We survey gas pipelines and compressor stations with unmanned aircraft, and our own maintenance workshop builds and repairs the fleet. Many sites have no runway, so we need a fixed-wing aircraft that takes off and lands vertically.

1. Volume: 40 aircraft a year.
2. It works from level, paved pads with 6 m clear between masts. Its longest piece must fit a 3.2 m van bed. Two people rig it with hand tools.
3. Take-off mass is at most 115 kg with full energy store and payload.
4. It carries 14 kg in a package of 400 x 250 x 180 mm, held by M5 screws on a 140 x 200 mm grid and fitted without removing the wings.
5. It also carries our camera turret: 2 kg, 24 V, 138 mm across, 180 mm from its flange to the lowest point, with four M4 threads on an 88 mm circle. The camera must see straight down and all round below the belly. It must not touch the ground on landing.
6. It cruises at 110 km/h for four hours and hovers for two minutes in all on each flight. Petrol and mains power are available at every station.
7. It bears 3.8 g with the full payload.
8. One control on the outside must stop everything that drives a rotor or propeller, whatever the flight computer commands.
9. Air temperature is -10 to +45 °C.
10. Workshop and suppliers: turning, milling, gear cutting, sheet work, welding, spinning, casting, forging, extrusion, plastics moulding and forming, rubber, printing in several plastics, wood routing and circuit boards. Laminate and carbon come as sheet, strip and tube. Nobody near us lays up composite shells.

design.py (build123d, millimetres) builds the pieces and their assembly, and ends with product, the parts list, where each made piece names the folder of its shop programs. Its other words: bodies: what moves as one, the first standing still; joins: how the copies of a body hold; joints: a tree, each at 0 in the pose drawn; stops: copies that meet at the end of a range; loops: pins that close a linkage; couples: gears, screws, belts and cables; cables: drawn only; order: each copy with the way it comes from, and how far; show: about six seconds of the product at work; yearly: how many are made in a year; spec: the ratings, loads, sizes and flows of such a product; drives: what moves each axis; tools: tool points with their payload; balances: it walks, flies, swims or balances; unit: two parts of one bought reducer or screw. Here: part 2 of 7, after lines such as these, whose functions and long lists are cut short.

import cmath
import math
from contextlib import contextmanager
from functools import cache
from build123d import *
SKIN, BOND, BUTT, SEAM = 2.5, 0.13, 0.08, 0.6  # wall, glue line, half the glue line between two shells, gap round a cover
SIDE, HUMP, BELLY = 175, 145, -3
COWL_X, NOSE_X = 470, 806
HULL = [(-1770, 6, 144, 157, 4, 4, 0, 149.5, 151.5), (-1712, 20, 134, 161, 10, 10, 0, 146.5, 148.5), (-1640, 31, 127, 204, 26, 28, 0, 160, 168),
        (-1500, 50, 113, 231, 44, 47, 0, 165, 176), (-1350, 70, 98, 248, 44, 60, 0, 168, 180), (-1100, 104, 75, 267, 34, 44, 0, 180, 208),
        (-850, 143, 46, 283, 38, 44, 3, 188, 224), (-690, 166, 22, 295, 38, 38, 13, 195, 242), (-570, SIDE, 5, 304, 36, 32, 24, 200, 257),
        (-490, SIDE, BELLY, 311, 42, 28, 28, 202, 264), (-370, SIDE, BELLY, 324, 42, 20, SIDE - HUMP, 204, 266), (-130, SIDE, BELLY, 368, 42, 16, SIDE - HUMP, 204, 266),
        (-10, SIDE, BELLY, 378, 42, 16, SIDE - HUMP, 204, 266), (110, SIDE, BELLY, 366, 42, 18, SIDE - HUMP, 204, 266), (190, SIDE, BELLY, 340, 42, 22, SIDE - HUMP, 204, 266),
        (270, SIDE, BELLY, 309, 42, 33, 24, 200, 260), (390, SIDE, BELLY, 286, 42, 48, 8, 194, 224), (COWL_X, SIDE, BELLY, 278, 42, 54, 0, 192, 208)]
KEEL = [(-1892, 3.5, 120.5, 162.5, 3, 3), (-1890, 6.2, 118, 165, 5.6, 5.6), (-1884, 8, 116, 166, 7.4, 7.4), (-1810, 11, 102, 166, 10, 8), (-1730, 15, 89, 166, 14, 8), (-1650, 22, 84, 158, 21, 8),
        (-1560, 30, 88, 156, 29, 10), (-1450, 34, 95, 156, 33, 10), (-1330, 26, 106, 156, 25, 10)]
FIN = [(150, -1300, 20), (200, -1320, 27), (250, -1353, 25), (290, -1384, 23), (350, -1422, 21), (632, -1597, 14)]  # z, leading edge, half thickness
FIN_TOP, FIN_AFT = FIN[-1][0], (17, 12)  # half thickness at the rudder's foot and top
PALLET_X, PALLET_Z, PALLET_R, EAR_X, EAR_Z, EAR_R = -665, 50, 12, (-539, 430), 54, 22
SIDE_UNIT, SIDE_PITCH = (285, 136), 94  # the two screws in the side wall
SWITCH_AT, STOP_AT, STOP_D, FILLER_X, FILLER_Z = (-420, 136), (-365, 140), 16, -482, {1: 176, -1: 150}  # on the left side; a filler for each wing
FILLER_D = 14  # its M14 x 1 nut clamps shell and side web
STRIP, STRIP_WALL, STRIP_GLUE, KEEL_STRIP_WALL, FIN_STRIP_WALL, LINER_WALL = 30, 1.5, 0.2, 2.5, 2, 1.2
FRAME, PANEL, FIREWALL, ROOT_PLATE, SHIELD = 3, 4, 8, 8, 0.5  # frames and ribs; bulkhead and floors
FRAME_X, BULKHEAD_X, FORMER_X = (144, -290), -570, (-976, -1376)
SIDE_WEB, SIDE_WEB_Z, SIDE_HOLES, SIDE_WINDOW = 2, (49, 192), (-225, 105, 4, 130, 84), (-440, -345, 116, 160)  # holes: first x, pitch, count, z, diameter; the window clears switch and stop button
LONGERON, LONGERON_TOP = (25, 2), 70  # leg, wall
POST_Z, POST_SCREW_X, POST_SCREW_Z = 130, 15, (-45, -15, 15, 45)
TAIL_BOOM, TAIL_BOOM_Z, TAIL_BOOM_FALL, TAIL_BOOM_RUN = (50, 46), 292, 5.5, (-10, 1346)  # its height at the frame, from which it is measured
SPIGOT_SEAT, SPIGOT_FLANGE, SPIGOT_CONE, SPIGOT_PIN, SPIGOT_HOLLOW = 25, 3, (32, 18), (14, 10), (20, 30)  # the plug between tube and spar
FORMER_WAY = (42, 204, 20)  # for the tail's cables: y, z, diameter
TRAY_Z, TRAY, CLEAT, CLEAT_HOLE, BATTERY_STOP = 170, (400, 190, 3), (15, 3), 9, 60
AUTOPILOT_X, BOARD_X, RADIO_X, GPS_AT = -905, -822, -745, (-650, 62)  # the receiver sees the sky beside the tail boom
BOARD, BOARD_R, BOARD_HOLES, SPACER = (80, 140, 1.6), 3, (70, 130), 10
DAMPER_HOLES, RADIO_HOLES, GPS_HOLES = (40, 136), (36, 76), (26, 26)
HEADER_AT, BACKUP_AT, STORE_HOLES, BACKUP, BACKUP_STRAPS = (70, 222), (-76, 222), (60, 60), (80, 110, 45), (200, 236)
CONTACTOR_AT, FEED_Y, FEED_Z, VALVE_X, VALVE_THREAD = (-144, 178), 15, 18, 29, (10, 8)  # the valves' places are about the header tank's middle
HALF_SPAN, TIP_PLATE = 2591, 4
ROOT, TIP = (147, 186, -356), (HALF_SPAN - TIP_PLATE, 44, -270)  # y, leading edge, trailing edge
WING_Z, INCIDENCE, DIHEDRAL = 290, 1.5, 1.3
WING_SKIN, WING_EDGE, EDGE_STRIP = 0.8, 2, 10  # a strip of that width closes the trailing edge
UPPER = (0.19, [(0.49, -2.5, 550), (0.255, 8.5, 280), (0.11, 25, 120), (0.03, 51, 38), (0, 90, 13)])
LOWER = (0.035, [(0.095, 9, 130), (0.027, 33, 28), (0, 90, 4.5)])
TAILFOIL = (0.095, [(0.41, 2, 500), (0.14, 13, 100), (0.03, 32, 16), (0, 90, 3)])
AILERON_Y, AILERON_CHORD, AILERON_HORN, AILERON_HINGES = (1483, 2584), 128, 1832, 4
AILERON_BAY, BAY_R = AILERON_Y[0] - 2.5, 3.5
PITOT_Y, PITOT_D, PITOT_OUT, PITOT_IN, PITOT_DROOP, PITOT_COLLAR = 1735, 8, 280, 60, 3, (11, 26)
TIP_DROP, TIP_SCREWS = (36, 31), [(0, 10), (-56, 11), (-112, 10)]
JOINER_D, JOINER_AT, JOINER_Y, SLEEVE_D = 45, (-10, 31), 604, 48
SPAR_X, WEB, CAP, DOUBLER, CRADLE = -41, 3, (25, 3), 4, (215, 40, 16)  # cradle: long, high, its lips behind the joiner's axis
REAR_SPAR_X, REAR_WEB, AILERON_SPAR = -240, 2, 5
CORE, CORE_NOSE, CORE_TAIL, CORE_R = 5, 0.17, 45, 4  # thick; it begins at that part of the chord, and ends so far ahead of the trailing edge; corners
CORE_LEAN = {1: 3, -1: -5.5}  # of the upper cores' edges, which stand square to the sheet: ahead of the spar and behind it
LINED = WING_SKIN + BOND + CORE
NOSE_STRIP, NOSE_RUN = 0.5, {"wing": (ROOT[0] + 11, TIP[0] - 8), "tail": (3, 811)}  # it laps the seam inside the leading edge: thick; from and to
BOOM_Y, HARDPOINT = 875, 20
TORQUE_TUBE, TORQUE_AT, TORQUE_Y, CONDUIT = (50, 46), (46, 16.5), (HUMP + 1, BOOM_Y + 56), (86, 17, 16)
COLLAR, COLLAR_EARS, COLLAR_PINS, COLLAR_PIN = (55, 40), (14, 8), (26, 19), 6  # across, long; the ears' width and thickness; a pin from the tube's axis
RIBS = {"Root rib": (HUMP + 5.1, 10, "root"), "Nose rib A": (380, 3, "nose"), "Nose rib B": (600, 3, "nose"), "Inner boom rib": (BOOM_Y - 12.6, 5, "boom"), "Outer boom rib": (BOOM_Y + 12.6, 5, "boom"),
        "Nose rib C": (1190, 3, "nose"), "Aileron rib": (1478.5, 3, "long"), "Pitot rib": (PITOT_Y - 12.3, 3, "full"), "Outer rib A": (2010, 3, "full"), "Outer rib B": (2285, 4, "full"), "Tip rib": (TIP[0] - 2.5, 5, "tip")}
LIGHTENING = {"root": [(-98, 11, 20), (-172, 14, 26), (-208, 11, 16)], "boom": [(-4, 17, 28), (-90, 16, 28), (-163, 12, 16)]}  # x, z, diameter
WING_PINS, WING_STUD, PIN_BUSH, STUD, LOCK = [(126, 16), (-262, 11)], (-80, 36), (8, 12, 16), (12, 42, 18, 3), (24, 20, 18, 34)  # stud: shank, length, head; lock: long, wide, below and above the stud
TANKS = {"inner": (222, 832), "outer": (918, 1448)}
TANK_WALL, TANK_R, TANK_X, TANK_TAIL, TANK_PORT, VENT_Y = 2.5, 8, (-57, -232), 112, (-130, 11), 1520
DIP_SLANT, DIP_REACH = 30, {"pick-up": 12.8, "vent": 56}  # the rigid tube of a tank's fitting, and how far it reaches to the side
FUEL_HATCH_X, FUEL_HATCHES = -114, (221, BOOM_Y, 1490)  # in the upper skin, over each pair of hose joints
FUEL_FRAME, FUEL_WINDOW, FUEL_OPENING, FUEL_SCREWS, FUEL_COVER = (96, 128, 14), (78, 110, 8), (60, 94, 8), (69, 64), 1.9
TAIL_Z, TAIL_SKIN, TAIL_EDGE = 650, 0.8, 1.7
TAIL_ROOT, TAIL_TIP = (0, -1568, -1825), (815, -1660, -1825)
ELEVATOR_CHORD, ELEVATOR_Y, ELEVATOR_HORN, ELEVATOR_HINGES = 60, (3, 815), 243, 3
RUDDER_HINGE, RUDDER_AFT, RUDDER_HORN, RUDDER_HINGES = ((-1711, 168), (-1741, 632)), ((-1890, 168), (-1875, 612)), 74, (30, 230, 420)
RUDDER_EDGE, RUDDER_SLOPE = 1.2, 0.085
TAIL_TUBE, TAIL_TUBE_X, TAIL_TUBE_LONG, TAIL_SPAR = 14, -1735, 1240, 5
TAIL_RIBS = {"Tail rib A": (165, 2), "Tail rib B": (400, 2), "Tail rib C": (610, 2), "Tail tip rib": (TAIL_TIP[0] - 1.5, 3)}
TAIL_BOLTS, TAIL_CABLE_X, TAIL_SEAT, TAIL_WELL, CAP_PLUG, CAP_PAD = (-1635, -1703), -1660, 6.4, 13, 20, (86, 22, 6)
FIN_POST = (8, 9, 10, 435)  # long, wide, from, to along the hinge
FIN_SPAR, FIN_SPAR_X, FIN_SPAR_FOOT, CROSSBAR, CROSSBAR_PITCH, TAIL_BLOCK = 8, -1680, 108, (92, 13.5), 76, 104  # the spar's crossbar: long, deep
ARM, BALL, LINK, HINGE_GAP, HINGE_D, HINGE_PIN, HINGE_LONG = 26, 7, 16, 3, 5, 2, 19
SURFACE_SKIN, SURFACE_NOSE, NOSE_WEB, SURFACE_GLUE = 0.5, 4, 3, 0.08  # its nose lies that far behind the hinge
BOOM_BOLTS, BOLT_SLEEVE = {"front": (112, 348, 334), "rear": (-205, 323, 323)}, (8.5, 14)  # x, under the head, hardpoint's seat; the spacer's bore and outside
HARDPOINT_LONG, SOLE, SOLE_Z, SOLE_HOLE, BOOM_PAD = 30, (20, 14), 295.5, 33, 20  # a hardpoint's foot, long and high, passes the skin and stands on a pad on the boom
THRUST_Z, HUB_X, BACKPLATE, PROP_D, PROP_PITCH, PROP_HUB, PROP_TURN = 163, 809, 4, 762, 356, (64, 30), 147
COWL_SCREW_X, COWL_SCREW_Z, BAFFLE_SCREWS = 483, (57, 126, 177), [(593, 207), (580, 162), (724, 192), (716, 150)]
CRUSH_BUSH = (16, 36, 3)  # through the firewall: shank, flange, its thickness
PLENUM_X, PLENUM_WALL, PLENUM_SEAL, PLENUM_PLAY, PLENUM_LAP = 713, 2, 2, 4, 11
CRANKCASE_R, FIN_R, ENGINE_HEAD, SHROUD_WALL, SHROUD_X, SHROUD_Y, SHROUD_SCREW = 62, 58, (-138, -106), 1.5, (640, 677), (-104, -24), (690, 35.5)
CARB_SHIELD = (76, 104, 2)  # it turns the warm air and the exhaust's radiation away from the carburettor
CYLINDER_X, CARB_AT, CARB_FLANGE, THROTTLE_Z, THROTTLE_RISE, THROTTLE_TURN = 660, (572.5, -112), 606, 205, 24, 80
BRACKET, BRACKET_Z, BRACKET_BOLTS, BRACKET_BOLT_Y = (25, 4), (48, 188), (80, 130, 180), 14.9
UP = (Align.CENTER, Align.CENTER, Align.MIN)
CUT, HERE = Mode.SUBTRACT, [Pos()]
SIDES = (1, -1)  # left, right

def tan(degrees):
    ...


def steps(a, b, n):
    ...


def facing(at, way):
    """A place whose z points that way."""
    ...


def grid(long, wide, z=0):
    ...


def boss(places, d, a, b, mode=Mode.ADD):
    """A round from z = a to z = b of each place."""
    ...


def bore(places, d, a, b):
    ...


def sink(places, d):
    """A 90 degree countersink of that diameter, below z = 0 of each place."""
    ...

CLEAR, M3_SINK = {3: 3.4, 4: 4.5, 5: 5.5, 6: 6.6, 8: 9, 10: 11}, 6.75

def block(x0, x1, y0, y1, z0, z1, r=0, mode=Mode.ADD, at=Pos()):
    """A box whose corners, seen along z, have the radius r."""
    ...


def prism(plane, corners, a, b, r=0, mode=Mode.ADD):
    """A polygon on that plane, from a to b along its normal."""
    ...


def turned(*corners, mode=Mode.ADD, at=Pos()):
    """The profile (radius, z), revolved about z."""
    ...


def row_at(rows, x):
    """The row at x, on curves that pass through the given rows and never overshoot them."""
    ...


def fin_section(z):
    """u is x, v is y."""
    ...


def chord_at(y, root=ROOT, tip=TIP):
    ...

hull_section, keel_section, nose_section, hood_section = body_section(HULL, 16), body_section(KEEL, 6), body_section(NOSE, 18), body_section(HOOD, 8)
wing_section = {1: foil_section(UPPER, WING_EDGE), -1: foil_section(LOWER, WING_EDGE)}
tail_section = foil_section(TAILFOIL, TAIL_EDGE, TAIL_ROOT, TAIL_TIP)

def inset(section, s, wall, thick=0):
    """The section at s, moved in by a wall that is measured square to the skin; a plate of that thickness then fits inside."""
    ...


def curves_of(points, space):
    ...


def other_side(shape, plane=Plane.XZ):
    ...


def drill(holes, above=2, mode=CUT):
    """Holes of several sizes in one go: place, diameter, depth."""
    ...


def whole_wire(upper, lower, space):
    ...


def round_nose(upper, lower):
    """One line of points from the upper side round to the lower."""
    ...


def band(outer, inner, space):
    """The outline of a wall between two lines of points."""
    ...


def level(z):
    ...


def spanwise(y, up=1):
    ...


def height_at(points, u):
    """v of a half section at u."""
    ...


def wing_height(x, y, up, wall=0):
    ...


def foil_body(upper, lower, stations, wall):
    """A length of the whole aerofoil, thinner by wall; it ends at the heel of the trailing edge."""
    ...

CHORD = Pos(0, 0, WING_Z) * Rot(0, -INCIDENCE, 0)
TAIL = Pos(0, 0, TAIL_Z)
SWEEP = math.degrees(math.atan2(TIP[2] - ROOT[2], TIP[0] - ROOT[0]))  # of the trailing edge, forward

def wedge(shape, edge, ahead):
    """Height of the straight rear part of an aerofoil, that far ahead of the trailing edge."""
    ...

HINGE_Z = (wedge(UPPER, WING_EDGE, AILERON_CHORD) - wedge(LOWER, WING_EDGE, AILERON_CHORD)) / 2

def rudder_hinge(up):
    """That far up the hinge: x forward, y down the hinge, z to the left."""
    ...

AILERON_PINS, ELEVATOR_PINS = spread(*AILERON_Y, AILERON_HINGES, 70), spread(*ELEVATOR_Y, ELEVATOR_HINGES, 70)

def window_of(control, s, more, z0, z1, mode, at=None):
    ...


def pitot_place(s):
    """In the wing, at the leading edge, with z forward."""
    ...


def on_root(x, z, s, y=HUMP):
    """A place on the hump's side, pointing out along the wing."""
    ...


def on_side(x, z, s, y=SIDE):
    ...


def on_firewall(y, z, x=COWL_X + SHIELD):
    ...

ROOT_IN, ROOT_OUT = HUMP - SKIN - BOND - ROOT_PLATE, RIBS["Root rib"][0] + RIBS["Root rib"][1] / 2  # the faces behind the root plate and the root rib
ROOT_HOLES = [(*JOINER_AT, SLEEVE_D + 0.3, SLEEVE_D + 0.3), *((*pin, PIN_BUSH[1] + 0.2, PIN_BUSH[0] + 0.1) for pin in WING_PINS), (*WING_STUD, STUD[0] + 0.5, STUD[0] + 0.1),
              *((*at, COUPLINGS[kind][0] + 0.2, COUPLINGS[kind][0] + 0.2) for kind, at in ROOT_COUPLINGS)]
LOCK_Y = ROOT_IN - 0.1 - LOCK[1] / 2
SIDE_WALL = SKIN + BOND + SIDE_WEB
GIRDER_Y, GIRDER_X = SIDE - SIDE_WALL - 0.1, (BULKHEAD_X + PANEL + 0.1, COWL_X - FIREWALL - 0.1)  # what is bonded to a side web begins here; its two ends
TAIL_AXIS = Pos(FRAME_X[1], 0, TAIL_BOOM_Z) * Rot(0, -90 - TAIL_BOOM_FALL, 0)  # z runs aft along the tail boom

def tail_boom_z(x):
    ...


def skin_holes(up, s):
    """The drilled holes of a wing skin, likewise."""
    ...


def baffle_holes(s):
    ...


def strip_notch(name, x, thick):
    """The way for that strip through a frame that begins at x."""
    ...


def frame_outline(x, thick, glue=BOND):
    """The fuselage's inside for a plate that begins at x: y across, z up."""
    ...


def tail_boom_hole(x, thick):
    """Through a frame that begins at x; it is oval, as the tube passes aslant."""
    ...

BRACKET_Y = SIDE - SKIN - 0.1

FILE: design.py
@cache
def make_bulkhead():
    with BuildPart() as wall:
        extrude(frame_outline(BULKHEAD_X, PANEL), PANEL, dir=(0, 0, 1))
        block(-140, 140, 60, 150, 0, PANEL, 25, CUT)  # the avionics' leads pass here
        tail_boom_hole(BULKHEAD_X, PANEL)
        bore([Pos(*HEADER_AT) * p for p in grid(*STORE_HOLES)] + [Pos(*CONTACTOR_AT) * p for p in grid(*UNITS["Starter contactor"][1])], CLEAR[4], 0, PANEL)
        strip_notch("Back strip", BULKHEAD_X, PANEL)
        for z in BACKUP_STRAPS:
            for k in SIDES:
                block(BACKUP_AT[0] + k * (BACKUP[0] / 2 - 0.5), BACKUP_AT[0] + k * (BACKUP[0] / 2 + 5.5), z - 12, z + 12, 0, PANEL, 1.5, CUT)
    return wall.part


@cache
def make_former(x):
    _, wide, z0, z1, *_ = row_at(HULL, x)
    with BuildPart() as former:
        extrude(frame_outline(x, FRAME, BOND if x == FORMER_X[0] else BOND / 3), FRAME, dir=(0, 0, 1))  # the rear one wedges in the cone
        block(25 - wide, wide - 25, z0 + 28, min(TRAY_Z - 12, tail_boom_z(x) - 36), 0, FRAME, 10, CUT)
        tail_boom_hole(x, FRAME)
        if x == FORMER_X[0]:
            for s, name in zip(SIDES, ("Back strip", "Belly strip")):
                block(s * 42, s * (wide - 30), TRAY_Z + 24, z1 - 28, 0, FRAME, 10, CUT)
                strip_notch(name, x, FRAME)
        else:
            bore([Pos(s * FORMER_WAY[0], FORMER_WAY[1]) for s in SIDES], FORMER_WAY[2], 0, FRAME)
    return former.part


SPAR_FRONT = (FRAME_X[1] - FIN_SPAR_X - FIN_SPAR / 2) * math.hypot(1, tan(TAIL_BOOM_FALL))  # along the tail boom
SPIGOT_SHOULDER = round(SPAR_FRONT - TAIL_BOOM_RUN[1] - 1.5)


def spigot_side():
    """Radius and z, from the pin forward; z = 0 is the tail boom's end."""
    (outer, inner), (wide, narrow), (pin, long), shoulder = TAIL_BOOM, SPIGOT_CONE, SPIGOT_PIN, SPIGOT_SHOULDER
    return [(pin / 2 - 0.5, shoulder + long), (pin / 2, shoulder + long - 0.5), (pin / 2, shoulder), (narrow / 2, shoulder), (wide / 2, SPIGOT_FLANGE), (outer / 2 - 0.5, SPIGOT_FLANGE),
            (outer / 2 - 0.5, 0), (inner / 2 - 0.1, 0), (inner / 2 - 0.1, 1 - SPIGOT_SEAT), (inner / 2 - 1.1, -SPIGOT_SEAT)]


@cache
def make_tail_spigot():
    """Bonded into the tail boom and into the fin's spar, it hands the tail's loads from one to the other."""
    side, (d, deep) = spigot_side(), SPIGOT_HOLLOW
    with BuildPart() as spigot:
        turned((0, side[0][1]), *side, (0, -SPIGOT_SEAT))
        turned((0, -SPIGOT_SEAT), (d / 2, -SPIGOT_SEAT), (d / 2, deep - SPIGOT_SEAT - d / 2 * tan(31)), (0, deep - SPIGOT_SEAT), mode=CUT)
    return spigot.part


@cache
def make_root_plate():
    x0, x1 = FRAME_X[1] + FRAME + 0.1, FRAME_X[0] - 0.1
    top = [(x, row_at(HULL, x)[3] - 26) for x in (x1, 70, -10, -130, x0)]
    with BuildPart() as plate:
        prism(Plane.XY, [(x0, 268), (x1, 268), *top], 0, ROOT_PLATE)
        for x, z, d, _ in ROOT_HOLES:
            at = on_root(x, z, 1).position
            bore([Pos(at.X, at.Z)], d, 0, ROOT_PLATE)
    return plate.part


@cache
def make_wing_lock():
    """About the wing's stud, which a screw from the fuselage's back pins in it."""
    long, wide, below, above = LOCK
    with BuildPart() as lock:
        block(-long / 2, long / 2, -wide / 2, wide / 2, -below, above)
        bore(HERE, CLEAR[5], 0, above)
        bore(HERE, 5, 0, -below)
        bore([Plane.XZ.location], STUD[0] + 0.3, -wide, wide)
    return lock.part


STUD_HOLE = facing((STUD[0] / 2, 0, LOCK_Y - ROOT_OUT), (1, 0, 0))


@cache
def make_wing_stud():
    """Its head lies behind the root rib; x is up."""
    d, long, head, high = STUD
    with BuildPart() as stud:
        turned((0, -long), (d / 2 - 1.5, -long), (d / 2, 1.5 - long), (d / 2, 0), (head / 2, 0), (head / 2, high), (0, high))
        bore([STUD_HOLE], CLEAR[5], 1, -d - 1)
    return stud.part


POST_SCREWS = [(COWL_X - FIREWALL - POST_SCREW_X, POST_Z + z) for z in POST_SCREW_Z]
POST_HIGH = 2 * (POST_Z - LONGERON_TOP - 0.1)


def angle_bar(plane, leg, wall, a, b):
    """Its corner lies on that plane's origin, and its legs along the plane's axes."""
    prism(plane, [(0, 0), (leg, 0), (leg, wall), (wall, wall), (wall, leg), (0, leg)], a, b)


def side_web_seats(s):
    """Where the post's countersunk screws lie in the web's outer face."""
    return [facing((*at, SIDE_WEB * (s < 0)), (0, 0, -s)) for at in POST_SCREWS]


@cache
def make_side_web(s):
    """x forward, y up; z = 0 is the face that lies to the left."""
    first, pitch, count, z, d = SIDE_HOLES
    with BuildPart() as web:
        block(*GIRDER_X, *SIDE_WEB_Z, 0, SIDE_WEB)
        bore([Pos(first + k * pitch, z) for k in range(count)], d, 0, SIDE_WEB)
        block(*SIDE_WINDOW, 0, SIDE_WEB, 14, CUT)
        bore([Pos(x, EAR_Z) for x in EAR_X], CLEAR[5], 0, SIDE_WEB)
        bore([Pos(*SIDE_UNIT) * at for at in grid(SIDE_PITCH, 0)], CLEAR[4], 0, SIDE_WEB)
        bore(side_web_seats(s), CLEAR[3], 0, -SIDE_WEB)
        sink(side_web_seats(s), M3_SINK)
        if s > 0:
            bore([Pos(FILLER_X, z) for z in FILLER_Z.values()], FILLER_D + 0.5, 0, SIDE_WEB)
    return web.part


def ear_holes(s):
    return [on_side(s * x, LONGERON_TOP - EAR_Z, -1, 0) for x in EAR_X]


@cache
def make_longeron(s):
    """About its corner; y points inboard and z down."""
    leg, wall = LONGERON
    with BuildPart() as rail:
        angle_bar(Plane.YZ, leg, wall, *(s * x for x in GIRDER_X))
        bore(ear_holes(s), 5.2, 0, -wall)
    return rail.part


POST_BOLTS = [facing((0, SIDE - SIDE_WALL - BRACKET_Y + BRACKET_BOLT_Y, z - POST_Z), (-1, 0, 0)) for z in BRACKET_BOLTS]
POST_THREADED = [on_side(POST_SCREW_X, z, -1, 0) for z in POST_SCREW_Z]


@cache
def make_firewall_post():
    """About its corner; x points aft along the side web, y inboard along the firewall."""
    leg, wall = BRACKET
    with BuildPart() as post:
        angle_bar(Plane.XY, leg, wall, -POST_HIGH / 2, POST_HIGH / 2)
        bore(POST_BOLTS, CLEAR[4], 0, -wall)
        bore(POST_THREADED, 3, 0, -wall)
    return post.part


def cleat_holes():
    return [Pos(s * TRAY_SCREWS[1] / 2, CLEAT_HOLE, CLEAT[1]) for s in SIDES]


@cache
def make_cleat():
    """About its corner; the tray hangs under z = 0, and y = 0 is bonded to a frame."""
    with BuildPart() as cleat:
        angle_bar(Plane.YZ, *CLEAT, -TRAY[1] / 2, TRAY[1] / 2)
        bore(cleat_holes(), 3, 0, -CLEAT[1])
    return cleat.part


@cache
def make_battery_stop():
    with BuildPart() as stop:
        angle_bar(Plane.YZ, *CLEAT, -BATTERY_STOP / 2, BATTERY_STOP / 2)
    return stop.part


TRAY_X = (FORMER_X[0] + FRAME + BULKHEAD_X) / 2
TRAY_SCREWS = (BULKHEAD_X - FORMER_X[0] - FRAME - 2 * (CLEAT_HOLE + 0.1), 130)
TRAY_UNITS = [(AUTOPILOT_X, 0, DAMPER_HOLES), (BOARD_X, 0, BOARD_HOLES), (RADIO_X, 0, RADIO_HOLES), (*GPS_AT, GPS_HOLES)]


@cache
def make_avionics_tray():
    long, wide, thick = TRAY
    with BuildPart() as tray:
        block(-long / 2, long / 2, -wide / 2, wide / 2, 0, thick, 6)
        bore(grid(*TRAY_SCREWS), CLEAR[3], 0, thick)
        bore([Pos(x - TRAY_X, y) * p for x, y, holes in TRAY_UNITS for p in grid(*holes)], CLEAR[3], 0, thick)
        for x in (AUTOPILOT_X, BOARD_X):
            block(x - TRAY_X - 22, x - TRAY_X + 22, -48, 48, 0, thick, 10, CUT)
        block(-712 - TRAY_X, -612 - TRAY_X, -70, 20, 0, thick, 10, CUT)
    return tray.part


@cache
def make_board():
    long, wide, thick = BOARD
    with BuildPart() as board:
        block(-long / 2, long / 2, -wide / 2, wide / 2, 0, thick, BOARD_R)
        bore(grid(*BOARD_HOLES), 3.2, 0, thick)
    return board.part


@cache
def make_cowl_bracket(s):
    """An angle whose corner lies at the origin: one leg on the firewall, one along the cowl."""
    leg, wall = BRACKET
    with BuildPart() as bracket:
        prism(Plane.XY, [(0, 0), (leg, 0), (leg, -s * wall), (wall, -s * wall), (wall, -s * leg), (0, -s * leg)], *BRACKET_Z)
        bore([on_side(COWL_SCREW_X - COWL_X - SHIELD, z, s, 0) for z in COWL_SCREW_Z], 4, 0, -wall)
        bore([on_firewall(-s * BRACKET_BOLT_Y, z, 0) for z in BRACKET_BOLTS], CLEAR[4], 0, wall)
    return bracket.part


@cache
def make_baffle(s):
    with BuildPart() as baffle:
        prism(Plane.XY, [(x, -s * z) for x, z in ((-12, 138), (154, 138), (154, 200), (20, 216), (-12, 216))], -1, 0, 8)
        bore(baffle_holes(s), 4.2, 0, -1)
    return baffle.part


@cache
def make_crush_bush():
    """Its flange backs the firewall and its shank meets the isolator's washer, so that an engine bolt clamps metal only."""
    (shank, flange, thick), long = CRUSH_BUSH, FIREWALL + SHIELD
    with BuildPart() as bush:
        turned((4.25, -long), (shank / 2 - 0.5, -long), (shank / 2, 0.5 - long), (shank / 2, 0), (flange / 2, 0), (flange / 2, thick), (4.25, thick))
    return bush.part


def air_window(more, r, thick, mode):
    """The crankcase and the shroud's mouth, seen from the front and larger by so much."""
    boss([Pos(0, THRUST_Z)], 2 * (CRANKCASE_R + more), 0, thick, mode)
    block(ENGINE_HEAD[0] - more, 0, THRUST_Z - FIN_R - more, THRUST_Z + FIN_R + more, 0, thick, r, mode)

@cache
def make_plenum_wall():
    """x across, y up. Its notches for the baffles bleed cool air along both cheeks, on the right to the carburettor."""
    middle = PLENUM_X + PLENUM_WALL / 2
    with BuildPart() as wall:
        for shape in (nose_section, hood_section):
            extrude(Face(whole_wire(*[inset(shape, middle, SKIN + STRIP_GLUE, PLENUM_WALL)] * 2, lambda p: Vector(p.imag, p.real, 0))), PLENUM_WALL, dir=(0, 0, 1))
        air_window(PLENUM_PLAY, 14, PLENUM_WALL, CUT)
        for s in SIDES:
            block(s * 148, s * SIDE, 136, 205, 0, PLENUM_WALL, 2, CUT)
        for name in ("Upper cowl strip", "Lower cowl strip"):
            strip_notch(name, PLENUM_X, PLENUM_WALL)
    return wall.part


@cache
def make_plenum_seal():
    """It closes the wall on the crankcase and on the shroud's edge, and lets the engine shake."""
    with BuildPart() as seal:
        air_window(PLENUM_LAP, 28, PLENUM_SEAL, Mode.ADD)
        air_window(-0.3, 6, PLENUM_SEAL, CUT)
    return seal.part


SHROUD_HIGH, SHROUD_FRONT = FIN_R + 0.2, PLENUM_X - PLENUM_SEAL + 0.3  # half its height inside; its edge presses into the seal
SHROUD_SCREWS = [on_side(SHROUD_SCREW[0], k * SHROUD_SCREW[1], -1, SHROUD_WALL - ENGINE_HEAD[0]) for k in SIDES]
ROCKER_NOTCH = (CYLINDER_X + 27, 31)


@cache
def make_shroud():
    """About the thrust line: a channel on the cylinder's head, whose tongues lie over and under the barrel's fins."""
    web, high, wall = ENGINE_HEAD[0], SHROUD_HIGH, SHROUD_WALL
    with BuildPart() as shroud:
        block(web - wall, 0, -high - wall, high + wall, SHROUD_X[0], SHROUD_FRONT, 2 * wall, at=CRANK)
        block(web, 10, -high, high, SHROUD_X[0], SHROUD_FRONT, wall, CUT, CRANK)
        block(SHROUD_X[0], SHROUD_FRONT, SHROUD_Y[1], 10, -70, 70, mode=CUT)
        block(SHROUD_X[0] - 10, SHROUD_X[1], web - 10, SHROUD_Y[0], -70, 70, 4, CUT)
        block(SHROUD_X[0], ROCKER_NOTCH[0], web - 10, web + 5, -ROCKER_NOTCH[1], ROCKER_NOTCH[1], mode=CUT)
        bore(SHROUD_SCREWS, CLEAR[4], 0, -wall)
    return shroud.part


@cache
def make_carb_shield():
    wide, high, thick = CARB_SHIELD
    with BuildPart() as shield:
        block(-wide / 2, wide / 2, -high / 2, high / 2, 0, thick, 8)
        bore(HERE, 24, 0, thick)
        bore(grid(48, 0), CLEAR[5], 0, thick)
    return shield.part


# ================================================================ wing
def foil_skin(section, up, run, wall):
    """One side's skin, from the heel of the trailing edge to the nose."""
    return Solid.make_loft([band(inset(section, y, 0)[1:], inset(section, y, wall)[1:], spanwise(y, up)) for y in run], True)


def skin_openings(up, s):
    """The aileron's bay, and the fuel hatches or the servo's window."""
    with BuildPart(mode=Mode.PRIVATE) as openings:
        prism(Plane.XY, aileron_bay(s), -50, 80, BAY_R)
        if up < 0:
            window_of("aileron", s, SEAM / 2, -30, 20, Mode.ADD)
        for y in FUEL_HATCHES if up > 0 else ():
            centred(FUEL_WINDOW, -50, 80, at=Pos(FUEL_HATCH_X, s * y))
    return openings.part


@cache
def make_wing_skin(up, s):
    shell = foil_skin(wing_section[up], up, (ROOT[0], TIP[0]), WING_SKIN)
    with BuildPart() as skin:
        add(shell if s > 0 else other_side(shell))
        split(bisect_by=Plane((0, 0, up * BUTT), z_dir=(0, 0, up)))
        split(bisect_by=Plane((0, s * (TIP[0] - BUTT), 0), z_dir=(0, -s, 0)))
        add(skin_openings(up, s), mode=CUT)
        drill(skin_holes(up, s), 0)
    return skin.part


def centred(size, z0, z1, mode=Mode.ADD, at=Pos(), more=0):
    """A box of that length, width and corner radius."""
    long, wide, r = size
    block(-long / 2 - more, long / 2 + more, -wide / 2 - more, wide / 2 + more, z0, z1, r + more, mode, at)


CAP_EDGE = {end: SPAR_X + end * (CAP[0] / 2 + 0.8) for end in SIDES}  # ahead of the spar and behind it
COLLAR_X = TORQUE_AT[0] - COLLAR_PINS[0] - COLLAR_EARS[0] / 2 - 3  # the cores end here beside the torque tube's collars


def core_nose(y):
    nose, tail = chord_at(y)
    return nose - CORE_NOSE * (nose - tail)


def core_heel(y):
    """x where a core ends ahead of the aileron's spar."""
    return chord_at(y)[1] + AILERON_CHORD + HINGE_GAP + AILERON_SPAR + 1


def skin_band(up, y, outer, inner):
    """A layer under the skin at y, from the trailing edge to a little ahead of the cores."""
    keep = slice(1, 8 if up > 0 else 3)
    return band(*(inset(wing_section[up], y, wall)[keep] for wall in (outer, inner)), spanwise(y, up))


def core_bed(up, end):
    return Plane(Rot(0, CORE_LEAN[end] * (up > 0), 0))


@cache
def core_plan(up, end):
    """The left wing's core, as a prism through it."""
    bed, bay, spar, tail = core_bed(up, end), rib_face("Aileron rib", -1) - 1, CAP_EDGE[end], lambda y: chord_at(y)[1] + CORE_TAIL
    y0, y1 = SPAR_Y[0] + 2, SPAR_Y[1] - 1
    seen = lambda corners: [tuple(bed.to_local_coords(Vector(x, y, wing_height(x, y, up, LINED - CORE / 2))))[:2] for x, y in corners]
    round_about = lambda x, y, long, wide: [(x + a * long / 2, y + b * wide / 2) for a, b in ((1, -1), (1, 1), (-1, 1), (-1, -1))]
    if end > 0:  # it clears the torque tube's collars
        y0, inner, outer = y0 + COLLAR[1] + (50 if up > 0 else 8), rib_face("Inner boom rib", -1) - COLLAR[1] - 8, rib_face("Outer boom rib", 1) + COLLAR[1] + 8
        outline, windows = [(spar, y0), (core_nose(y0), y0), (core_nose(inner), inner), (COLLAR_X, inner), (COLLAR_X, outer), (core_nose(outer), outer), (core_nose(y1), y1), (spar, y1)], []
    else:
        outline = [(tail(y0), y0), (tail(bay), bay), (core_heel(bay), bay), (core_heel(y1), y1), (spar, y1)]
        if up > 0:
            first, *windows = (round_about(FUEL_HATCH_X, y, FUEL_FRAME[0] + 3, FUEL_FRAME[1] + 3) for y in FUEL_HATCHES)
            outline += [(spar, first[1][1]), first[2], (first[2][0], y0)]
            windows.append(round_about(BOOM_BOLTS["rear"][0], BOOM_Y, HARDPOINT_LONG + 6, HARDPOINT + 6))
        else:  # the tanks are bonded to the skin, and stiffen it there
            inner, outer, aft = TANKS["inner"][0] - 2, TANKS["outer"][1] + 2, REAR_SPAR_X + REAR_WEB / 2
            outline, windows = outline + [(spar, outer), (aft, outer), (aft, inner), (spar, inner), (spar, y0)], []
    with BuildPart() as plan:
        prism(bed, seen(outline), -60, 100, CORE_R)
        for corners in windows:
            prism(bed, seen(corners), -60, 100, CORE_R, CUT)
        if up < 0 and end < 0:
            bore([Pos(TANK_PORT[0], VENT_Y)], 30, -60, 100)
            window_of("aileron", 1, 7, -80, 120, CUT)
    return plan.part


@cache
def left_core(up, end):
    with BuildPart() as core:
        add(Solid.make_loft([skin_band(up, y, LINED - CORE, LINED) for y in (ROOT[0], TIP[0])], True))
        add(core_plan(up, end), mode=Mode.INTERSECT)
    return core.part


@cache
def make_core(up, end, s):
    """Under the upper (up = 1) or lower skin, ahead of the spar (end = 1) or behind it. It is bonded under vacuum."""
    with BuildPart() as core:
        add(left_core(up, end) if s > 0 else other_side(left_core(up, end)))
    return core.part


def core_name(up, end, s):
    return f"{HAND[s]} {'upper' if up > 0 else 'lower'} {'nose' if end > 0 else 'rear'} core"


EDGE_RUN = (ROOT[0] + 0.5, AILERON_BAY - 0.5)


def edge_section():
    """From the trailing edge forward, between the skins."""
    face = lambda x, up, shape: (x, up * (wedge(shape, WING_EDGE, x) - WING_SKIN - 0.1))
    return [face(0, -1, LOWER), face(EDGE_STRIP, -1, LOWER), face(EDGE_STRIP, 1, UPPER), face(0, 1, UPPER)]


@cache
def make_edge_strip():
    half = round(EDGE_RUN[1] - EDGE_RUN[0]) / 2
    with BuildPart() as strip:
        prism(Plane.XZ, edge_section(), -half, half)
    return strip.part


def nose_line(panel, y, depth):
    """Round the nose at y, that far under its skin."""
    if panel == "wing":
        return round_nose(inset(wing_section[1], y, WING_SKIN + BOND + depth)[10:-1], inset(wing_section[-1], y, WING_SKIN + BOND + depth)[6:-1])
    return round_nose(*[inset(tail_section, y, TAIL_SKIN + BOND + depth)[5:-1]] * 2)


def rib_nose(panel, y):
    """x where a rib ends behind the strip."""
    return min(p.real for p, _ in nose_line(panel, y, NOSE_STRIP)) - 1.5


@cache
def make_nose_strip(panel, s=1):
    """Bonded into the lower skin, it leads the upper one to its place and laps both."""
    outline = lambda y: band(nose_line(panel, y, 0), nose_line(panel, y, NOSE_STRIP), spanwise(y))
    whole = Solid.make_loft([outline(y) for y in NOSE_RUN[panel]], True)
    with BuildPart() as strip:
        add(whole if s > 0 else other_side(whole))
        if panel == "wing":
            bore([pitot_place(s)], PITOT_D + 0.5, 2, -12)
    return strip.part


FUEL_HATCH_ORIGIN = Vector(FUEL_HATCH_X, 0, wing_height(FUEL_HATCH_X, BOOM_Y, 1))


def hatch_height(x, wall):
    """z of a fuel hatch's layer, about the middle of its cover."""
    return wing_height(FUEL_HATCH_X + x, BOOM_Y, 1, wall) - FUEL_HATCH_ORIGIN.Z


def fuel_hatch_place(y, s):
    """In the wing. All hatches have the skin's section at the boom, and are tilted to fit."""
    a, b = (size / 2 for size in FUEL_FRAME[:2])
    miss = lambda u, v: wing_height(FUEL_HATCH_X + u, y + v, 1, WING_SKIN) - hatch_height(u, WING_SKIN)
    pitch, roll = (miss(a, 0) - miss(-a, 0)) / (2 * a), (miss(0, b) - miss(0, -b)) / (2 * b)
    z = min(miss(u, v) - pitch * u - roll * v for u in (-a, 0, a) for v in (-b, 0, b))
    return Pos(FUEL_HATCH_X, s * y, z) * Rot(s * math.degrees(roll), -math.degrees(pitch), 0)


FUEL_SEATS = [facing((p.X, p.Y, hatch_height(p.X, 0)), (hatch_height(p.X - 0.5, 0) - hatch_height(p.X + 0.5, 0), 0, 1)) for p in (at.position for at in grid(*FUEL_SCREWS))]


def hatch_layer(outer, inner):
    add(Solid.extrude(Face(skin_band(1, BOOM_Y, outer, inner)), Vector(0, 200, 0)).moved(Pos(-FUEL_HATCH_ORIGIN - (0, BOOM_Y + 100, 0))))


@cache
def make_fuel_hatch_frame():
    with BuildPart() as rebate:
        hatch_layer(0, FUEL_COVER)
        centred(FUEL_WINDOW, -20, 20, Mode.INTERSECT)
    with BuildPart() as frame:
        hatch_layer(LINED - CORE, LINED)
        centred(FUEL_FRAME, -20, 20, Mode.INTERSECT)
        add(rebate.part, mode=CUT)
        centred(FUEL_OPENING, -20, 20, CUT)
        bore(FUEL_SEATS, 4, 0, -LINED - 1)
    return frame.part


@cache
def make_fuel_hatch():
    with BuildPart() as cover:
        hatch_layer(0, FUEL_COVER)
        centred(FUEL_WINDOW, -20, 20, Mode.INTERSECT, more=-SEAM)
        bore(FUEL_SEATS, CLEAR[3], 1, -LINED)
    return cover.part


def aileron_edge(y):
    """x where the skins end ahead of the aileron."""
    return chord_at(y)[1] + AILERON_CHORD + HINGE_GAP - 0.5


def aileron_bay(s):
    """What is cut from the skins for the aileron, in plan."""
    y0, y1, aft = AILERON_BAY, HALF_SPAN + 4, ROOT[2] + 25
    return [(aft, s * y0), (aileron_edge(y0), s * y0), (aileron_edge(y1), s * y1), (aft, s * y1)]


def rib_outline(y, thick, wall=WING_SKIN + BOND):
    """The wing's inside at y: x forward, y up from the chord."""
    return Face(whole_wire(*(inset(wing_section[up], y, wall, thick + 1)[1:] for up in SIDES), lambda p: Vector(p.real, p.imag, 0)))


SPAR_Y = (RIBS["Root rib"][0] + RIBS["Root rib"][1] / 2 + 0.1, RIBS["Tip rib"][0] - RIBS["Tip rib"][1] / 2 - 1.6)
REAR_SPAR_Y = (SPAR_Y[0], RIBS["Aileron rib"][0] - RIBS["Aileron rib"][1] / 2 - 0.1)


def straight_inside(x0, x1, run, up, glue=BOND):
    """Height inside the skin, over x0 to x1, of a straight line along the span; as a function of y."""
    least = lambda y: min(up * wing_height(x, y, up, WING_SKIN + glue) for x in (x0, x1))
    line = lambda y: least(run[0]) + (least(run[1]) - least(run[0])) * (y - run[0]) / (run[1] - run[0])
    sag = max(line(y) - least(y) for y in steps(*run, 12))
    a, b = least(run[0]) - sag, least(run[1]) - sag
    return lambda y: up * (a + (b - a) * (y - run[0]) / (run[1] - run[0]))


spar_face = {up: straight_inside(SPAR_X - CAP[0] / 2, SPAR_X + CAP[0] / 2, SPAR_Y, up, 0.05) for up in SIDES}
rear_face = {up: straight_inside(REAR_SPAR_X - REAR_WEB / 2, REAR_SPAR_X + REAR_WEB / 2, REAR_SPAR_Y, up, CORE + 2 * BOND) for up in SIDES}


def rise(y):
    return abs(y) * tan(DIHEDRAL)


def spar_middle(y):
    return (spar_face[1](y) + spar_face[-1](y)) / 2


def conduit(y):
    """Middle and diameter of the cable way through the nose of the ribs."""
    nose, tail = chord_at(y)
    return CONDUIT if y < TORQUE_Y[1] + 50 else (nose - 0.2 * (nose - tail), 0.036 * (nose - tail), round(0.03 * (nose - tail)) * 2)


HALVED = ("boom", "full", "long")  # these ribs cross the spar in halving joints
COLLAR_HOLES = [Pos(k * COLLAR_PINS[0], k * COLLAR_PINS[1]) for k in SIDES]


def relieve(y, thick, up, x0, x1, wall, mode=Mode.ADD):
    """What a flat piece at y loses to lie that deep under the skin, from x0 to x1."""
    line = [(x, up * min(up * wing_height(x, y + k * thick / 2, up, wall) for k in SIDES)) for x in steps(x0, x1, 10)]
    with BuildSketch() as beyond:
        with BuildLine():
            Spline(*line) if up > 0 else Line(line[0], line[-1])
            Polyline(line[-1], (x1, up * 90), (x0, up * 90), line[0])
        make_face()
    extrude(beyond.sketch, thick, dir=(0, 0, 1), mode=mode)


@cache
def make_rib(name):
    y, thick, kind = RIBS[name]
    tail = chord_at(y)[1]
    aft = REAR_SPAR_X + REAR_WEB / 2 + 0.1 if y < AILERON_Y[0] else chord_at(y + thick / 2)[1] + AILERON_CHORD + HINGE_GAP + AILERON_SPAR + 0.1
    aft = {"root": tail + 16, "long": tail + 16, "nose": SPAR_X + WEB / 2 + 0.1}.get(kind, aft)
    with BuildPart() as rib:
        extrude(rib_outline(y, thick, WING_SKIN + (BOND if kind in ("root", "boom") else 0.06)), thick, dir=(0, 0, 1))
        with BuildPart(mode=CUT):
            block(tail - 5, aft, -40, 80, 0, thick)
            if kind not in ("root", "tip"):
                for up in SIDES:
                    floor = min(up * wing_height(x, y, up, LINED + 1) for x in CAP_EDGE.values()) if kind == "full" else up * spar_face[up](y) - CAP[1] - 0.25
                    block(SPAR_X - CAP[0] / 2 - 0.2, SPAR_X + CAP[0] / 2 + 0.2, up * floor, up * 90, 0, thick)
                boss([Pos(*conduit(y)[:2])], conduit(y)[2], 0, thick)
                block(rib_nose("wing", y), ROOT[1], -40, 80, 0, thick)
                for up in SIDES:  # the cores pass
                    relieve(y, thick, up, SPAR_X, (COLLAR_X if kind == "boom" else core_nose(y)) + 1, LINED + BOND)
                    if kind in HALVED and (up > 0 or kind != "boom"):
                        relieve(y, thick, up, core_heel(y) - 3 if kind != "boom" else aft - 1, SPAR_X, LINED + BOND + 0.3 * (up > 0 and kind != "full"))
            if kind in ("root", "boom"):
                boss([Pos(*TORQUE_AT) * at for at in COLLAR_HOLES], COLLAR_PIN + 0.3, 0, thick)
            if kind in HALVED:
                block(SPAR_X - WEB / 2 - 0.1 - (DOUBLER + 0.1) * (kind == "boom"), SPAR_X + WEB / 2 + 0.1, -40, spar_middle(y) + 0.2, 0, thick)
                boss([Pos(*TANK_PORT) if y < AILERON_Y[0] else Pos(-95, 14)], 16, 0, thick)
            if kind == "nose" and y < JOINER_Y:
                boss([Pos(JOINER_AT[0], JOINER_AT[1] - rise(y))], SLEEVE_D + 0.3, 0, thick)
            if y < TORQUE_Y[1]:
                boss([Pos(*TORQUE_AT)], TORQUE_TUBE[0] + 0.4, 0, thick)
            for x, z, d in LIGHTENING.get(kind, ()):
                boss([Pos(x, z)], d, 0, thick)
            if kind == "root":
                for x, z, _, d in ROOT_HOLES:
                    boss([Pos(x, z - rise(y))], d, 0, thick)
            if kind == "tip":
                boss([Pos(*at) for at in TIP_SCREWS], 3, 0, thick)
    return rib.part


@cache
def make_collar():
    """About the torque tube, with its ears on z = 0. It is bedded on the rib in epoxy, and two pins take its torque there."""
    (d, long), (wide, thick) = COLLAR, COLLAR_EARS
    with BuildPart() as collar:
        with BuildSketch() as ears:
            Circle(d / 2)
            SlotCenterPoint((0, 0), COLLAR_PINS, wide)
            fillet([v for v in ears.vertices() if abs(math.hypot(v.X, v.Y) - d / 2) < 0.01 and abs(v.Y) > 1], 7)
        extrude(amount=thick)
        boss(HERE, d, 0, long)
        bore(HERE, TORQUE_TUBE[0] + 0.3, 0, long)
        bore(COLLAR_HOLES, COLLAR_PIN + 0.1, 0, thick)
    return collar.part


def between_caps(y0, y1):
    """x along the span, y up."""
    return [(y, rise(y) + spar_face[up](y) - up * (CAP[1] + 0.1)) for y, up in ((y0, -1), (y1, -1), (y1, 1), (y0, 1))]


def rib_face(name, side):
    """y of a rib's outer (1) or inner face, with its glue line."""
    return RIBS[name][0] + side * (RIBS[name][1] / 2 + 0.1)


def rib_slots(thick):
    for y, rib, kind in RIBS.values():
        if kind in HALVED:
            block(y - rib / 2 - 0.1, y + rib / 2 + 0.1, rise(y) + spar_middle(y), 200, 0, thick, mode=CUT)


@cache
def make_spar_doubler():
    """It takes the joiner's and the boom's shear into the caps."""
    with BuildPart() as doubler:
        prism(Plane.XY, between_caps(SPAR_Y[0], BOOM_Y + 80), 0, DOUBLER)
        rib_slots(DOUBLER)
    return doubler.part


@cache
def make_sleeve_cradle():
    """About the joiner's axis; it beds the sleeve on the spar's web."""
    long, high, lips = CRADLE
    with BuildPart() as cradle:
        block(SPAR_X + WEB / 2 + 0.1 - JOINER_AT[0], -lips, -high / 2, high / 2, 0, long)
        bore(HERE, SLEEVE_D + 0.2, 0, long)
    return cradle.part


@cache
def make_spar_web():
    with BuildPart() as web:
        prism(Plane.XY, between_caps(*SPAR_Y), 0, WEB)
        rib_slots(WEB)
        bore([Pos(SERVO_WAY, rise(SERVO_WAY) + spar_middle(SERVO_WAY))], 16, 0, WEB)
    return web.part


SERVO_WAY = 1600  # where the aileron's cable crosses the spar


@cache
def make_rear_spar():
    edge = lambda y, up: (y, rise(y) + rear_face[up](y))
    with BuildPart() as web:
        prism(Plane.XY, [edge(REAR_SPAR_Y[0], -1), edge(REAR_SPAR_Y[1], -1), edge(REAR_SPAR_Y[1], 1), edge(REAR_SPAR_Y[0], 1)], 0, REAR_WEB)
    return web.part


def cap_place(up, s):
    """The middle of a spar cap's inner face."""
    a, b = (Vector(SPAR_X, s * y, rise(y) + spar_face[up](y) - up * CAP[1]) for y in SPAR_Y)
    return CHORD * Plane((a + b) / 2, x_dir=(1, 0, 0), z_dir=Vector(up * s, 0, 0).cross(b - a)).location


@cache
def make_spar_cap():
    with BuildPart() as cap:
        Box(CAP[0], round(SPAR_Y[1] - SPAR_Y[0]) - 2, CAP[1], align=UP)
    return cap.part


@cache
def make_tube(d, inner, long, end_wall=0):
    with BuildPart() as tube:
        turned((0, 0), (d / 2 - 0.5, 0), (d / 2, 0.5), (d / 2, long - 0.5), (d / 2 - 0.5, long), (0, long))
        bore(HERE, inner, 0, long - end_wall)
    return tube.part


def hinge_spar_section(control):
    shapes, edge, chord, middle, wall, thick = ((UPPER, LOWER), WING_EDGE, AILERON_CHORD, HINGE_Z, WING_SKIN, AILERON_SPAR) if control == "aileron" else ((TAILFOIL, TAILFOIL), TAIL_EDGE, ELEVATOR_CHORD, 0, TAIL_SKIN, TAIL_SPAR)
    face = lambda x, k: (x, (1 - 2 * k) * (wedge(shapes[k], edge, chord + HINGE_GAP + (x - HINGE_GAP) * 0.6) - wall - BOND) - middle)
    return [face(HINGE_GAP, 1), face(HINGE_GAP + thick, 1), face(HINGE_GAP + thick, 0), face(HINGE_GAP, 0)]


def surface_run(control):
    """Middle, length and hinge places along an aileron or elevator."""
    (a, b), pins, slant = (AILERON_Y, AILERON_PINS, math.hypot(1, tan(SWEEP))) if control == "aileron" else (ELEVATOR_Y, ELEVATOR_PINS, 1)
    return (a + b) / 2, (b - a) * slant, [(y - (a + b) / 2) * slant for y in pins]


def hinge_spar_run(control):
    """Length and hinge holes of the spar that carries the hinges."""
    if control == "aileron":
        return round(surface_run(control)[1]) + 2, surface_run(control)[2]
    return 2 * TAIL_TIP[0], [s * y for s in SIDES for y in ELEVATOR_PINS]


@cache
def make_hinge_spar(control):
    long, pins = hinge_spar_run(control)
    with BuildPart() as spar:
        prism(Plane.XZ, hinge_spar_section(control), -long / 2, long / 2)
        bore([facing((HINGE_GAP, y, 0), (-1, 0, 0)) for y in pins], HINGE_D + 0.1, 0, -20)
    return spar.part


@cache
def make_tip_plate(s):
    """x forward, y up; z = 0 is the face that lies to the left."""
    nose, tail = TIP[1:]
    top = inset(wing_section[1], TIP[0], -1)[1:]
    heel, front = top[0][0], top[-1][0]
    with BuildPart() as plate:
        with BuildSketch():
            with BuildLine():
                add(curves_of(top, lambda p: Vector(p.real, p.imag, 0)))
                FilletPolyline((front.real, 0), (nose - 12, -TIP_DROP[0]), (tail + 14, -TIP_DROP[1]), (tail - 2, heel.imag - 0.6), radius=10)
                Line((tail - 2, heel.imag - 0.6), (heel.real, heel.imag))
            make_face()
        extrude(amount=TIP_PLATE, dir=(0, 0, 1))
        holes = [facing((*at, TIP_PLATE * (s < 0)), (0, 0, -s)) for at in TIP_SCREWS]
        bore(holes, CLEAR[3], 0, -TIP_PLATE)
        sink(holes, M3_SINK)
    return plate.part


def tank_section(y):
    """It lies on the lower skin and passes under the upper one's core."""
    fore, aft = TANK_X[0], max(TANK_X[1], chord_at(y)[1] + TANK_TAIL)
    return [(x, wing_height(x, y, up, LINED + 0.9 if up > 0 else WING_SKIN + BOND)) for x, up in ((aft, -1), (fore, -1), (fore, 1), (-125, 1), (aft, 1))]


@cache
def tank_body(which, s, wall=0):
    y0, y1 = TANKS[which]
    with BuildPart() as body:
        for y in (y0 + wall, y1 - wall):
            with BuildSketch(Plane.XZ.offset(-s * y)) as section:
                Polygon(*tank_section(y), align=None)
                fillet(section.vertices(), TANK_R + 1)
                if wall:
                    offset(amount=-wall)
        loft(ruled=True)
        fillet(body.faces().filter_by(Axis.Y).edges(), TANK_R - 2 - wall)
    return body.part


def tank_ports(which, s):
    """Inboard, then outboard; x points where the fitting's tube goes: down to the floor, and forward to the top of the roof."""
    y0, y1 = TANKS[which]
    (x0, z0), (x1, z1) = tank_section(y1)[2:4]
    reach = DIP_REACH["vent"]
    high = z1 + (z0 - z1) * (TANK_PORT[0] + 0.92 * reach - x1) / (x0 - x1) - TANK_WALL - 3.5 - TANK_PORT[1]
    ways = ((0, 0, -1), (math.sqrt(reach ** 2 - high ** 2), 0, high))
    return [Plane((TANK_PORT[0], s * y, TANK_PORT[1]), x_dir=way, z_dir=(0, k * s, 0)).location for y, k, way in zip((y0, y1), (-1, 1), ways)]


@cache
def make_tank(which, s):
    with BuildPart() as tank:
        add(tank_body(which, s))
        add(tank_body(which, s, TANK_WALL), mode=CUT)
        bore(tank_ports(which, s), 10, 0, -5)
    return tank.part


@cache
def make_hardpoint(which):
    """Between the boom ribs: x forward, y up from the chord. The bolt clamps it on the boom's pad."""
    bolt, high, half = hardpoint_bolt(which), BOOM_BOLTS[which][2] - SOLE_Z, HARDPOINT_LONG / 2
    side = [(SOLE[0] / 2, -high), (half, SOLE[1] - high), (half, 0)]
    with BuildPart() as point:
        prism(Plane(Pos(bolt.position.X, bolt.position.Y) * Rot(0, 0, -INCIDENCE)), side + [(-x, y) for x, y in side[::-1]], 0, HARDPOINT)
        relieve(BOOM_Y, HARDPOINT, 1, bolt.position.X - half - 1, bolt.position.X + half + 1, WING_SKIN + 0.5, CUT)
        bore([bolt], BOLT_SLEEVE[0], 1, -60)
    return point.part


def rib_place(y, thick, s):
    """A flat piece, upright across the wing at y."""
    return CHORD * Pos(0, s * y + thick / 2, rise(y)) * Rot(90, 0, 0)


def square_to(panel, y, thick):
    """A flat piece, square across that panel at y."""
    return panel * Pos(0, y + thick / 2, 0) * Rot(90, 0, 0)


def hardpoint_bolt(which):
    x, _, seat = BOOM_BOLTS[which]
    return rib_place(BOOM_Y, HARDPOINT, 1).inverse() * Pos(x, BOOM_Y, seat)


@cache
def make_pitot_block():
    with BuildPart() as socket:
        block(-7, 7, -10, 10, -PITOT_IN + 6, -24)
        bore(HERE, PITOT_D + 0.1, 0, -PITOT_IN)
    return socket.part


# ================================================================ tail
CROSSBAR_BOLTS, CROSSBAR_WELL = [Pos(FIN_SPAR_X, s * CROSSBAR_PITCH / 2) for s in SIDES], 10
TAIL_WELLS = [(Pos(x, 0), TAIL_WELL) for x in TAIL_BOLTS] + [(at, CROSSBAR_WELL) for at in CROSSBAR_BOLTS]  # place, diameter
PAD_X = sum(TAIL_BOLTS) / 2


def tail_window():
    """Through the lower skin, the fin's caps and the crossbar of its spar bear on the tail block."""
    long, wide, r = CAP_PAD
    with BuildSketch() as window:
        with Locations((PAD_X, 0)):
            RectangleRounded(long + 2 * SEAM, wide + 2 * SEAM, r + SEAM)
        with Locations((FIN_SPAR_X, 0)):
            RectangleRounded(FIN_SPAR + 4 * SEAM, CROSSBAR[0] + 4 * SEAM, 3.2)
    return window.sketch


TAIL_SKIN_AFT = TAIL_ROOT[2] + ELEVATOR_CHORD + HINGE_GAP - 1


def tail_openings(up, s):
    """The elevator's bay, and the bolts' wells or the windows for fin and servo."""
    with BuildPart(mode=Mode.PRIVATE) as openings:
        block(TAIL_ROOT[2] - 5, TAIL_SKIN_AFT, -s * 10, s * (TAIL_TIP[0] + 10), -30, 30)
        if up > 0:
            for at, d in TAIL_WELLS:
                boss([at], d, -30, 30)
        else:
            extrude(tail_window(), 30, both=True)
            window_of("elevator", s, SEAM / 2, -30, 30, Mode.ADD)
    return openings.part


@cache
def make_tail_skin(up, s):
    """The two sides butt on the tail block."""
    shell = foil_skin(tail_section, up, (BUTT, TAIL_TIP[0]), TAIL_SKIN)
    with BuildPart() as skin:
        add(shell if s > 0 else other_side(shell))
        split(bisect_by=Plane((0, 0, up * BUTT), z_dir=(0, 0, up)))
        add(tail_openings(up, s), mode=CUT)
    return skin.part


TAIL_RIB_AFT = TAIL_ROOT[2] + ELEVATOR_CHORD + HINGE_GAP + TAIL_SPAR + 0.1


@cache
def make_tail_rib(name):
    y, thick = TAIL_RIBS[name]
    with BuildPart() as rib:
        extrude(Face(whole_wire(*[inset(tail_section, y, TAIL_SKIN + 0.06, thick)[1:]] * 2, lambda p: Vector(p.real, p.imag, 0))), thick, dir=(0, 0, 1))
        block(TAIL_ROOT[2] - 5, TAIL_RIB_AFT, -30, 30, 0, thick, mode=CUT)
        if name != "Tail tip rib":
            bore([Pos(TAIL_TUBE_X, 0)], TAIL_TUBE + 0.2, 0, thick)
            block(rib_nose("tail", y), TAIL_ROOT[1], -30, 30, 0, thick, mode=CUT)
            block(TAIL_CABLE_X - 30, TAIL_CABLE_X, -5.5, 5.5, 0, thick, 5, CUT) if y > ELEVATOR_HORN else block(TAIL_CABLE_X - 30, TAIL_CABLE_X + 12, -7.5, 7.5, 0, thick, 7, CUT)
    return rib.part


@cache
def make_tail_block():
    with BuildPart() as middle:
        add(foil_body(tail_section, tail_section, (-TAIL_BLOCK / 2, 0, TAIL_BLOCK / 2), TAIL_SKIN + BOND))
        block(TAIL_RIB_AFT, TAIL_BOLTS[0] + 25, -TAIL_BLOCK, TAIL_BLOCK, -30, 30, mode=Mode.INTERSECT)
        for s in SIDES:
            block(TAIL_CABLE_X - 12, TAIL_ROOT[1], s * 20, s * TAIL_BLOCK, -30, 30, mode=CUT)
        bore([facing((TAIL_TUBE_X, 0, 0), (0, 1, 0))], TAIL_TUBE + 0.3, -TAIL_BLOCK, TAIL_BLOCK)
        block(-FIN_SPAR / 2 - 0.4, FIN_SPAR / 2 + 0.4, -CROSSBAR[0] / 2 - 0.5, CROSSBAR[0] / 2 + 0.5, -30, 0, mode=CUT, at=Pos(FIN_SPAR_X, 0))
        bore(CROSSBAR_BOLTS, CLEAR[4], 0, 20)
        bore(CROSSBAR_BOLTS, CROSSBAR_WELL, TAIL_SEAT, 20)
        bore([Pos(x, 0) for x in TAIL_BOLTS], CLEAR[6], -20, 20)
        bore([Pos(x, 0) for x in TAIL_BOLTS], TAIL_WELL, TAIL_SEAT, 20)
        block(TAIL_CABLE_X - 12, TAIL_CABLE_X + 12, -30, 30, -30, 8, mode=CUT)
    return middle.part


CAP_SEAT = FIN_TOP + 1

@cache
def make_fin_cap(end):
    """Ahead of the spar (end = 1) or behind it, it closes the fin and beds the tailplane."""
    shape = lambda z, wall: whole_wire(*[inset(fin_section, min(z, FIN_TOP), wall)] * 2, level(z))
    with BuildPart() as cap:
        add(Solid.make_loft([shape(z, SKIN + BOND) for z in (FIN_TOP - CAP_PLUG, FIN_TOP + 0.1)], True))
        extrude(Face(shape(FIN_TOP + 0.1, 0)), TAIL_Z - FIN_TOP - 4, dir=(0, 0, 1))
        add(foil_body(tail_section, tail_section, (-30, 0, 30), -0.5).moved(TAIL), mode=CUT)
        block(-CAP_PAD[0] / 2, CAP_PAD[0] / 2, -CAP_PAD[1] / 2, CAP_PAD[1] / 2, FIN_TOP + 1, TAIL_Z - 4, CAP_PAD[2], at=Pos(PAD_X, 0))
        add(foil_body(tail_section, tail_section, (-30, 0, 30), TAIL_SKIN + 0.05).moved(TAIL), mode=CUT)
        bolts = [Pos(x, 0, CAP_SEAT) for x in TAIL_BOLTS]
        bore(bolts, 7, 10, -13)
        bore([Pos(TAIL_CABLE_X, 0, FIN_TOP)], 14, 20, -30)
        block(FIN_SPAR_X + end * (FIN_SPAR / 2 + 0.1), FIN_SPAR_X + end * 200, -30, 30, FIN_TOP - 30, TAIL_Z, mode=Mode.INTERSECT)
    return cap.part


SPIGOT_HOLE = on_firewall(0, 0, FIN_SPAR_X - FIN_SPAR / 2).inverse() * TAIL_AXIS * Pos(0, 0, SPAR_FRONT) * Rot(180, 0, 0)
CROSSBAR_THREADS = [facing((s * CROSSBAR_PITCH / 2, TAIL_Z, FIN_SPAR / 2), (0, 1, 0)) for s in SIDES]


@cache
def make_fin_spar():
    """x across, y up. It stands between the skins from the keel up, and its crossbar takes the tailplane's rolling moment"""
    faces, glued, (long, deep) = [FIN_SPAR_X + k * FIN_SPAR / 2 for k in SIDES], SKIN + BOND, CROSSBAR
    half = lambda z, wall: min(height_at(inset(fin_section, z, wall), x) for x in faces)
    keel = row_at(KEEL, faces[1])[1] - glued
    side = [(keel, FIN_SPAR_FOOT), (keel, FIN[0][0]), *((half(z, glued), z) for z in steps(RUDDER_HINGE[0][1], FIN_TOP + 0.3, 8)),
            (half(FIN_TOP, 0), FIN_TOP + 0.3), (half(FIN_TOP, 0), TAIL_Z - deep), (long / 2, TAIL_Z - deep), (long / 2, TAIL_Z)]
    with BuildPart() as spar:
        prism(Plane.XY, side + [(-y, z) for y, z in side[::-1]], 0, FIN_SPAR)
        for z in range(FIN_SPAR_FOOT + 110, FIN_TOP - 100, 74):
            block(-4.5, 4.5, z - 30, z + 30, 0, FIN_SPAR, 4.4, CUT)
        bore(CROSSBAR_THREADS, 4, 0, -deep)
        bore([SPIGOT_HOLE], SPIGOT_PIN[0] + 0.1, 2, -FIN_SPAR - 2)
    return spar.part


@cache
def make_fin_post():
    long, wide, a, b = FIN_POST
    with BuildPart() as post:
        block(0, long, -b, -a, -wide / 2, wide / 2)
        bore([facing((0, -up, 0), (-1, 0, 0)) for up in RUDDER_HINGES], HINGE_D + 0.1, 0, -long)
    return post.part


# ================================================================ control surfaces, about their hinge: x forward, y along it, the horn toward -z
CORE_DEPTH, CORE_FRONT = SURFACE_SKIN + SURFACE_GLUE, -SURFACE_NOSE - NOSE_WEB - SURFACE_GLUE


def flank(control, up, depth):
    """The plane so far under the upper (up = 1) or lower face; its z points up."""
    if control == "rudder":
        (x0, z0), (x1, z1) = RUDDER_AFT
        forward, home = Vector(z1 - z0, 0, x0 - x1).normalized(), rudder_hinge(0).inverse()
        face = Plane(home * Plane((x0, up * RUDDER_EDGE, z0), x_dir=forward + (0, up * RUDDER_SLOPE, 0), z_dir=Vector(0, 1, 0) - forward * up * RUDDER_SLOPE).location)
    else:
        shape, edge, chord, middle = (UPPER if up > 0 else LOWER, WING_EDGE, AILERON_CHORD, HINGE_Z) if control == "aileron" else (TAILFOIL, TAIL_EDGE, ELEVATOR_CHORD, 0)
        face = Plane((-chord, 0, up * wedge(shape, edge, 0) - middle), x_dir=(1, 0, up * shape[0]), z_dir=(-up * shape[0], 0, 1))
    return face.offset(-up * depth)


def on_flank(face, x, y):
    return Vector(x, y, (face.origin - Vector(x, y, 0)).dot(face.z_dir) / face.z_dir.Z)


def surface_plan(control, s, front):
    """Its corners, from the trailing edge to x = front and back; the first two lie toward +y."""
    if control == "rudder":
        ends = [[(rudder_hinge(0).inverse() * Pos(x, 0, z)).position for x, z in (aft, (hinge[0] - HINGE_GAP, hinge[1]))] for aft, hinge in zip(RUDDER_AFT, RUDDER_HINGE)]
    else:
        chord, mitre = (AILERON_CHORD, s * tan(SWEEP)) if control == "aileron" else (ELEVATOR_CHORD, 0)
        ends = [[Vector(x, k * surface_run(control)[1] / 2 + mitre * x) for x in (-chord, 0)] for k in SIDES]
    (a, b), (d, c) = ((aft, aft + (fore - aft) * (front - aft.X) / (fore.X - aft.X)) for aft, fore in ends)
    return [(p.X, p.Y) for p in (a, b, c, d)]


def surface_pins(control):
    return [-up for up in RUDDER_HINGES] if control == "rudder" else surface_run(control)[2]


def horn_offset(control, s):
    """y of the horn's middle plane."""
    if control == "rudder":
        return 0.5 - RUDDER_HORN
    y, slant = (AILERON_HORN, math.hypot(1, tan(SWEEP))) if control == "aileron" else (ELEVATOR_HORN, 1)
    return s * ((y - surface_run(control)[0]) * slant + 0.5)
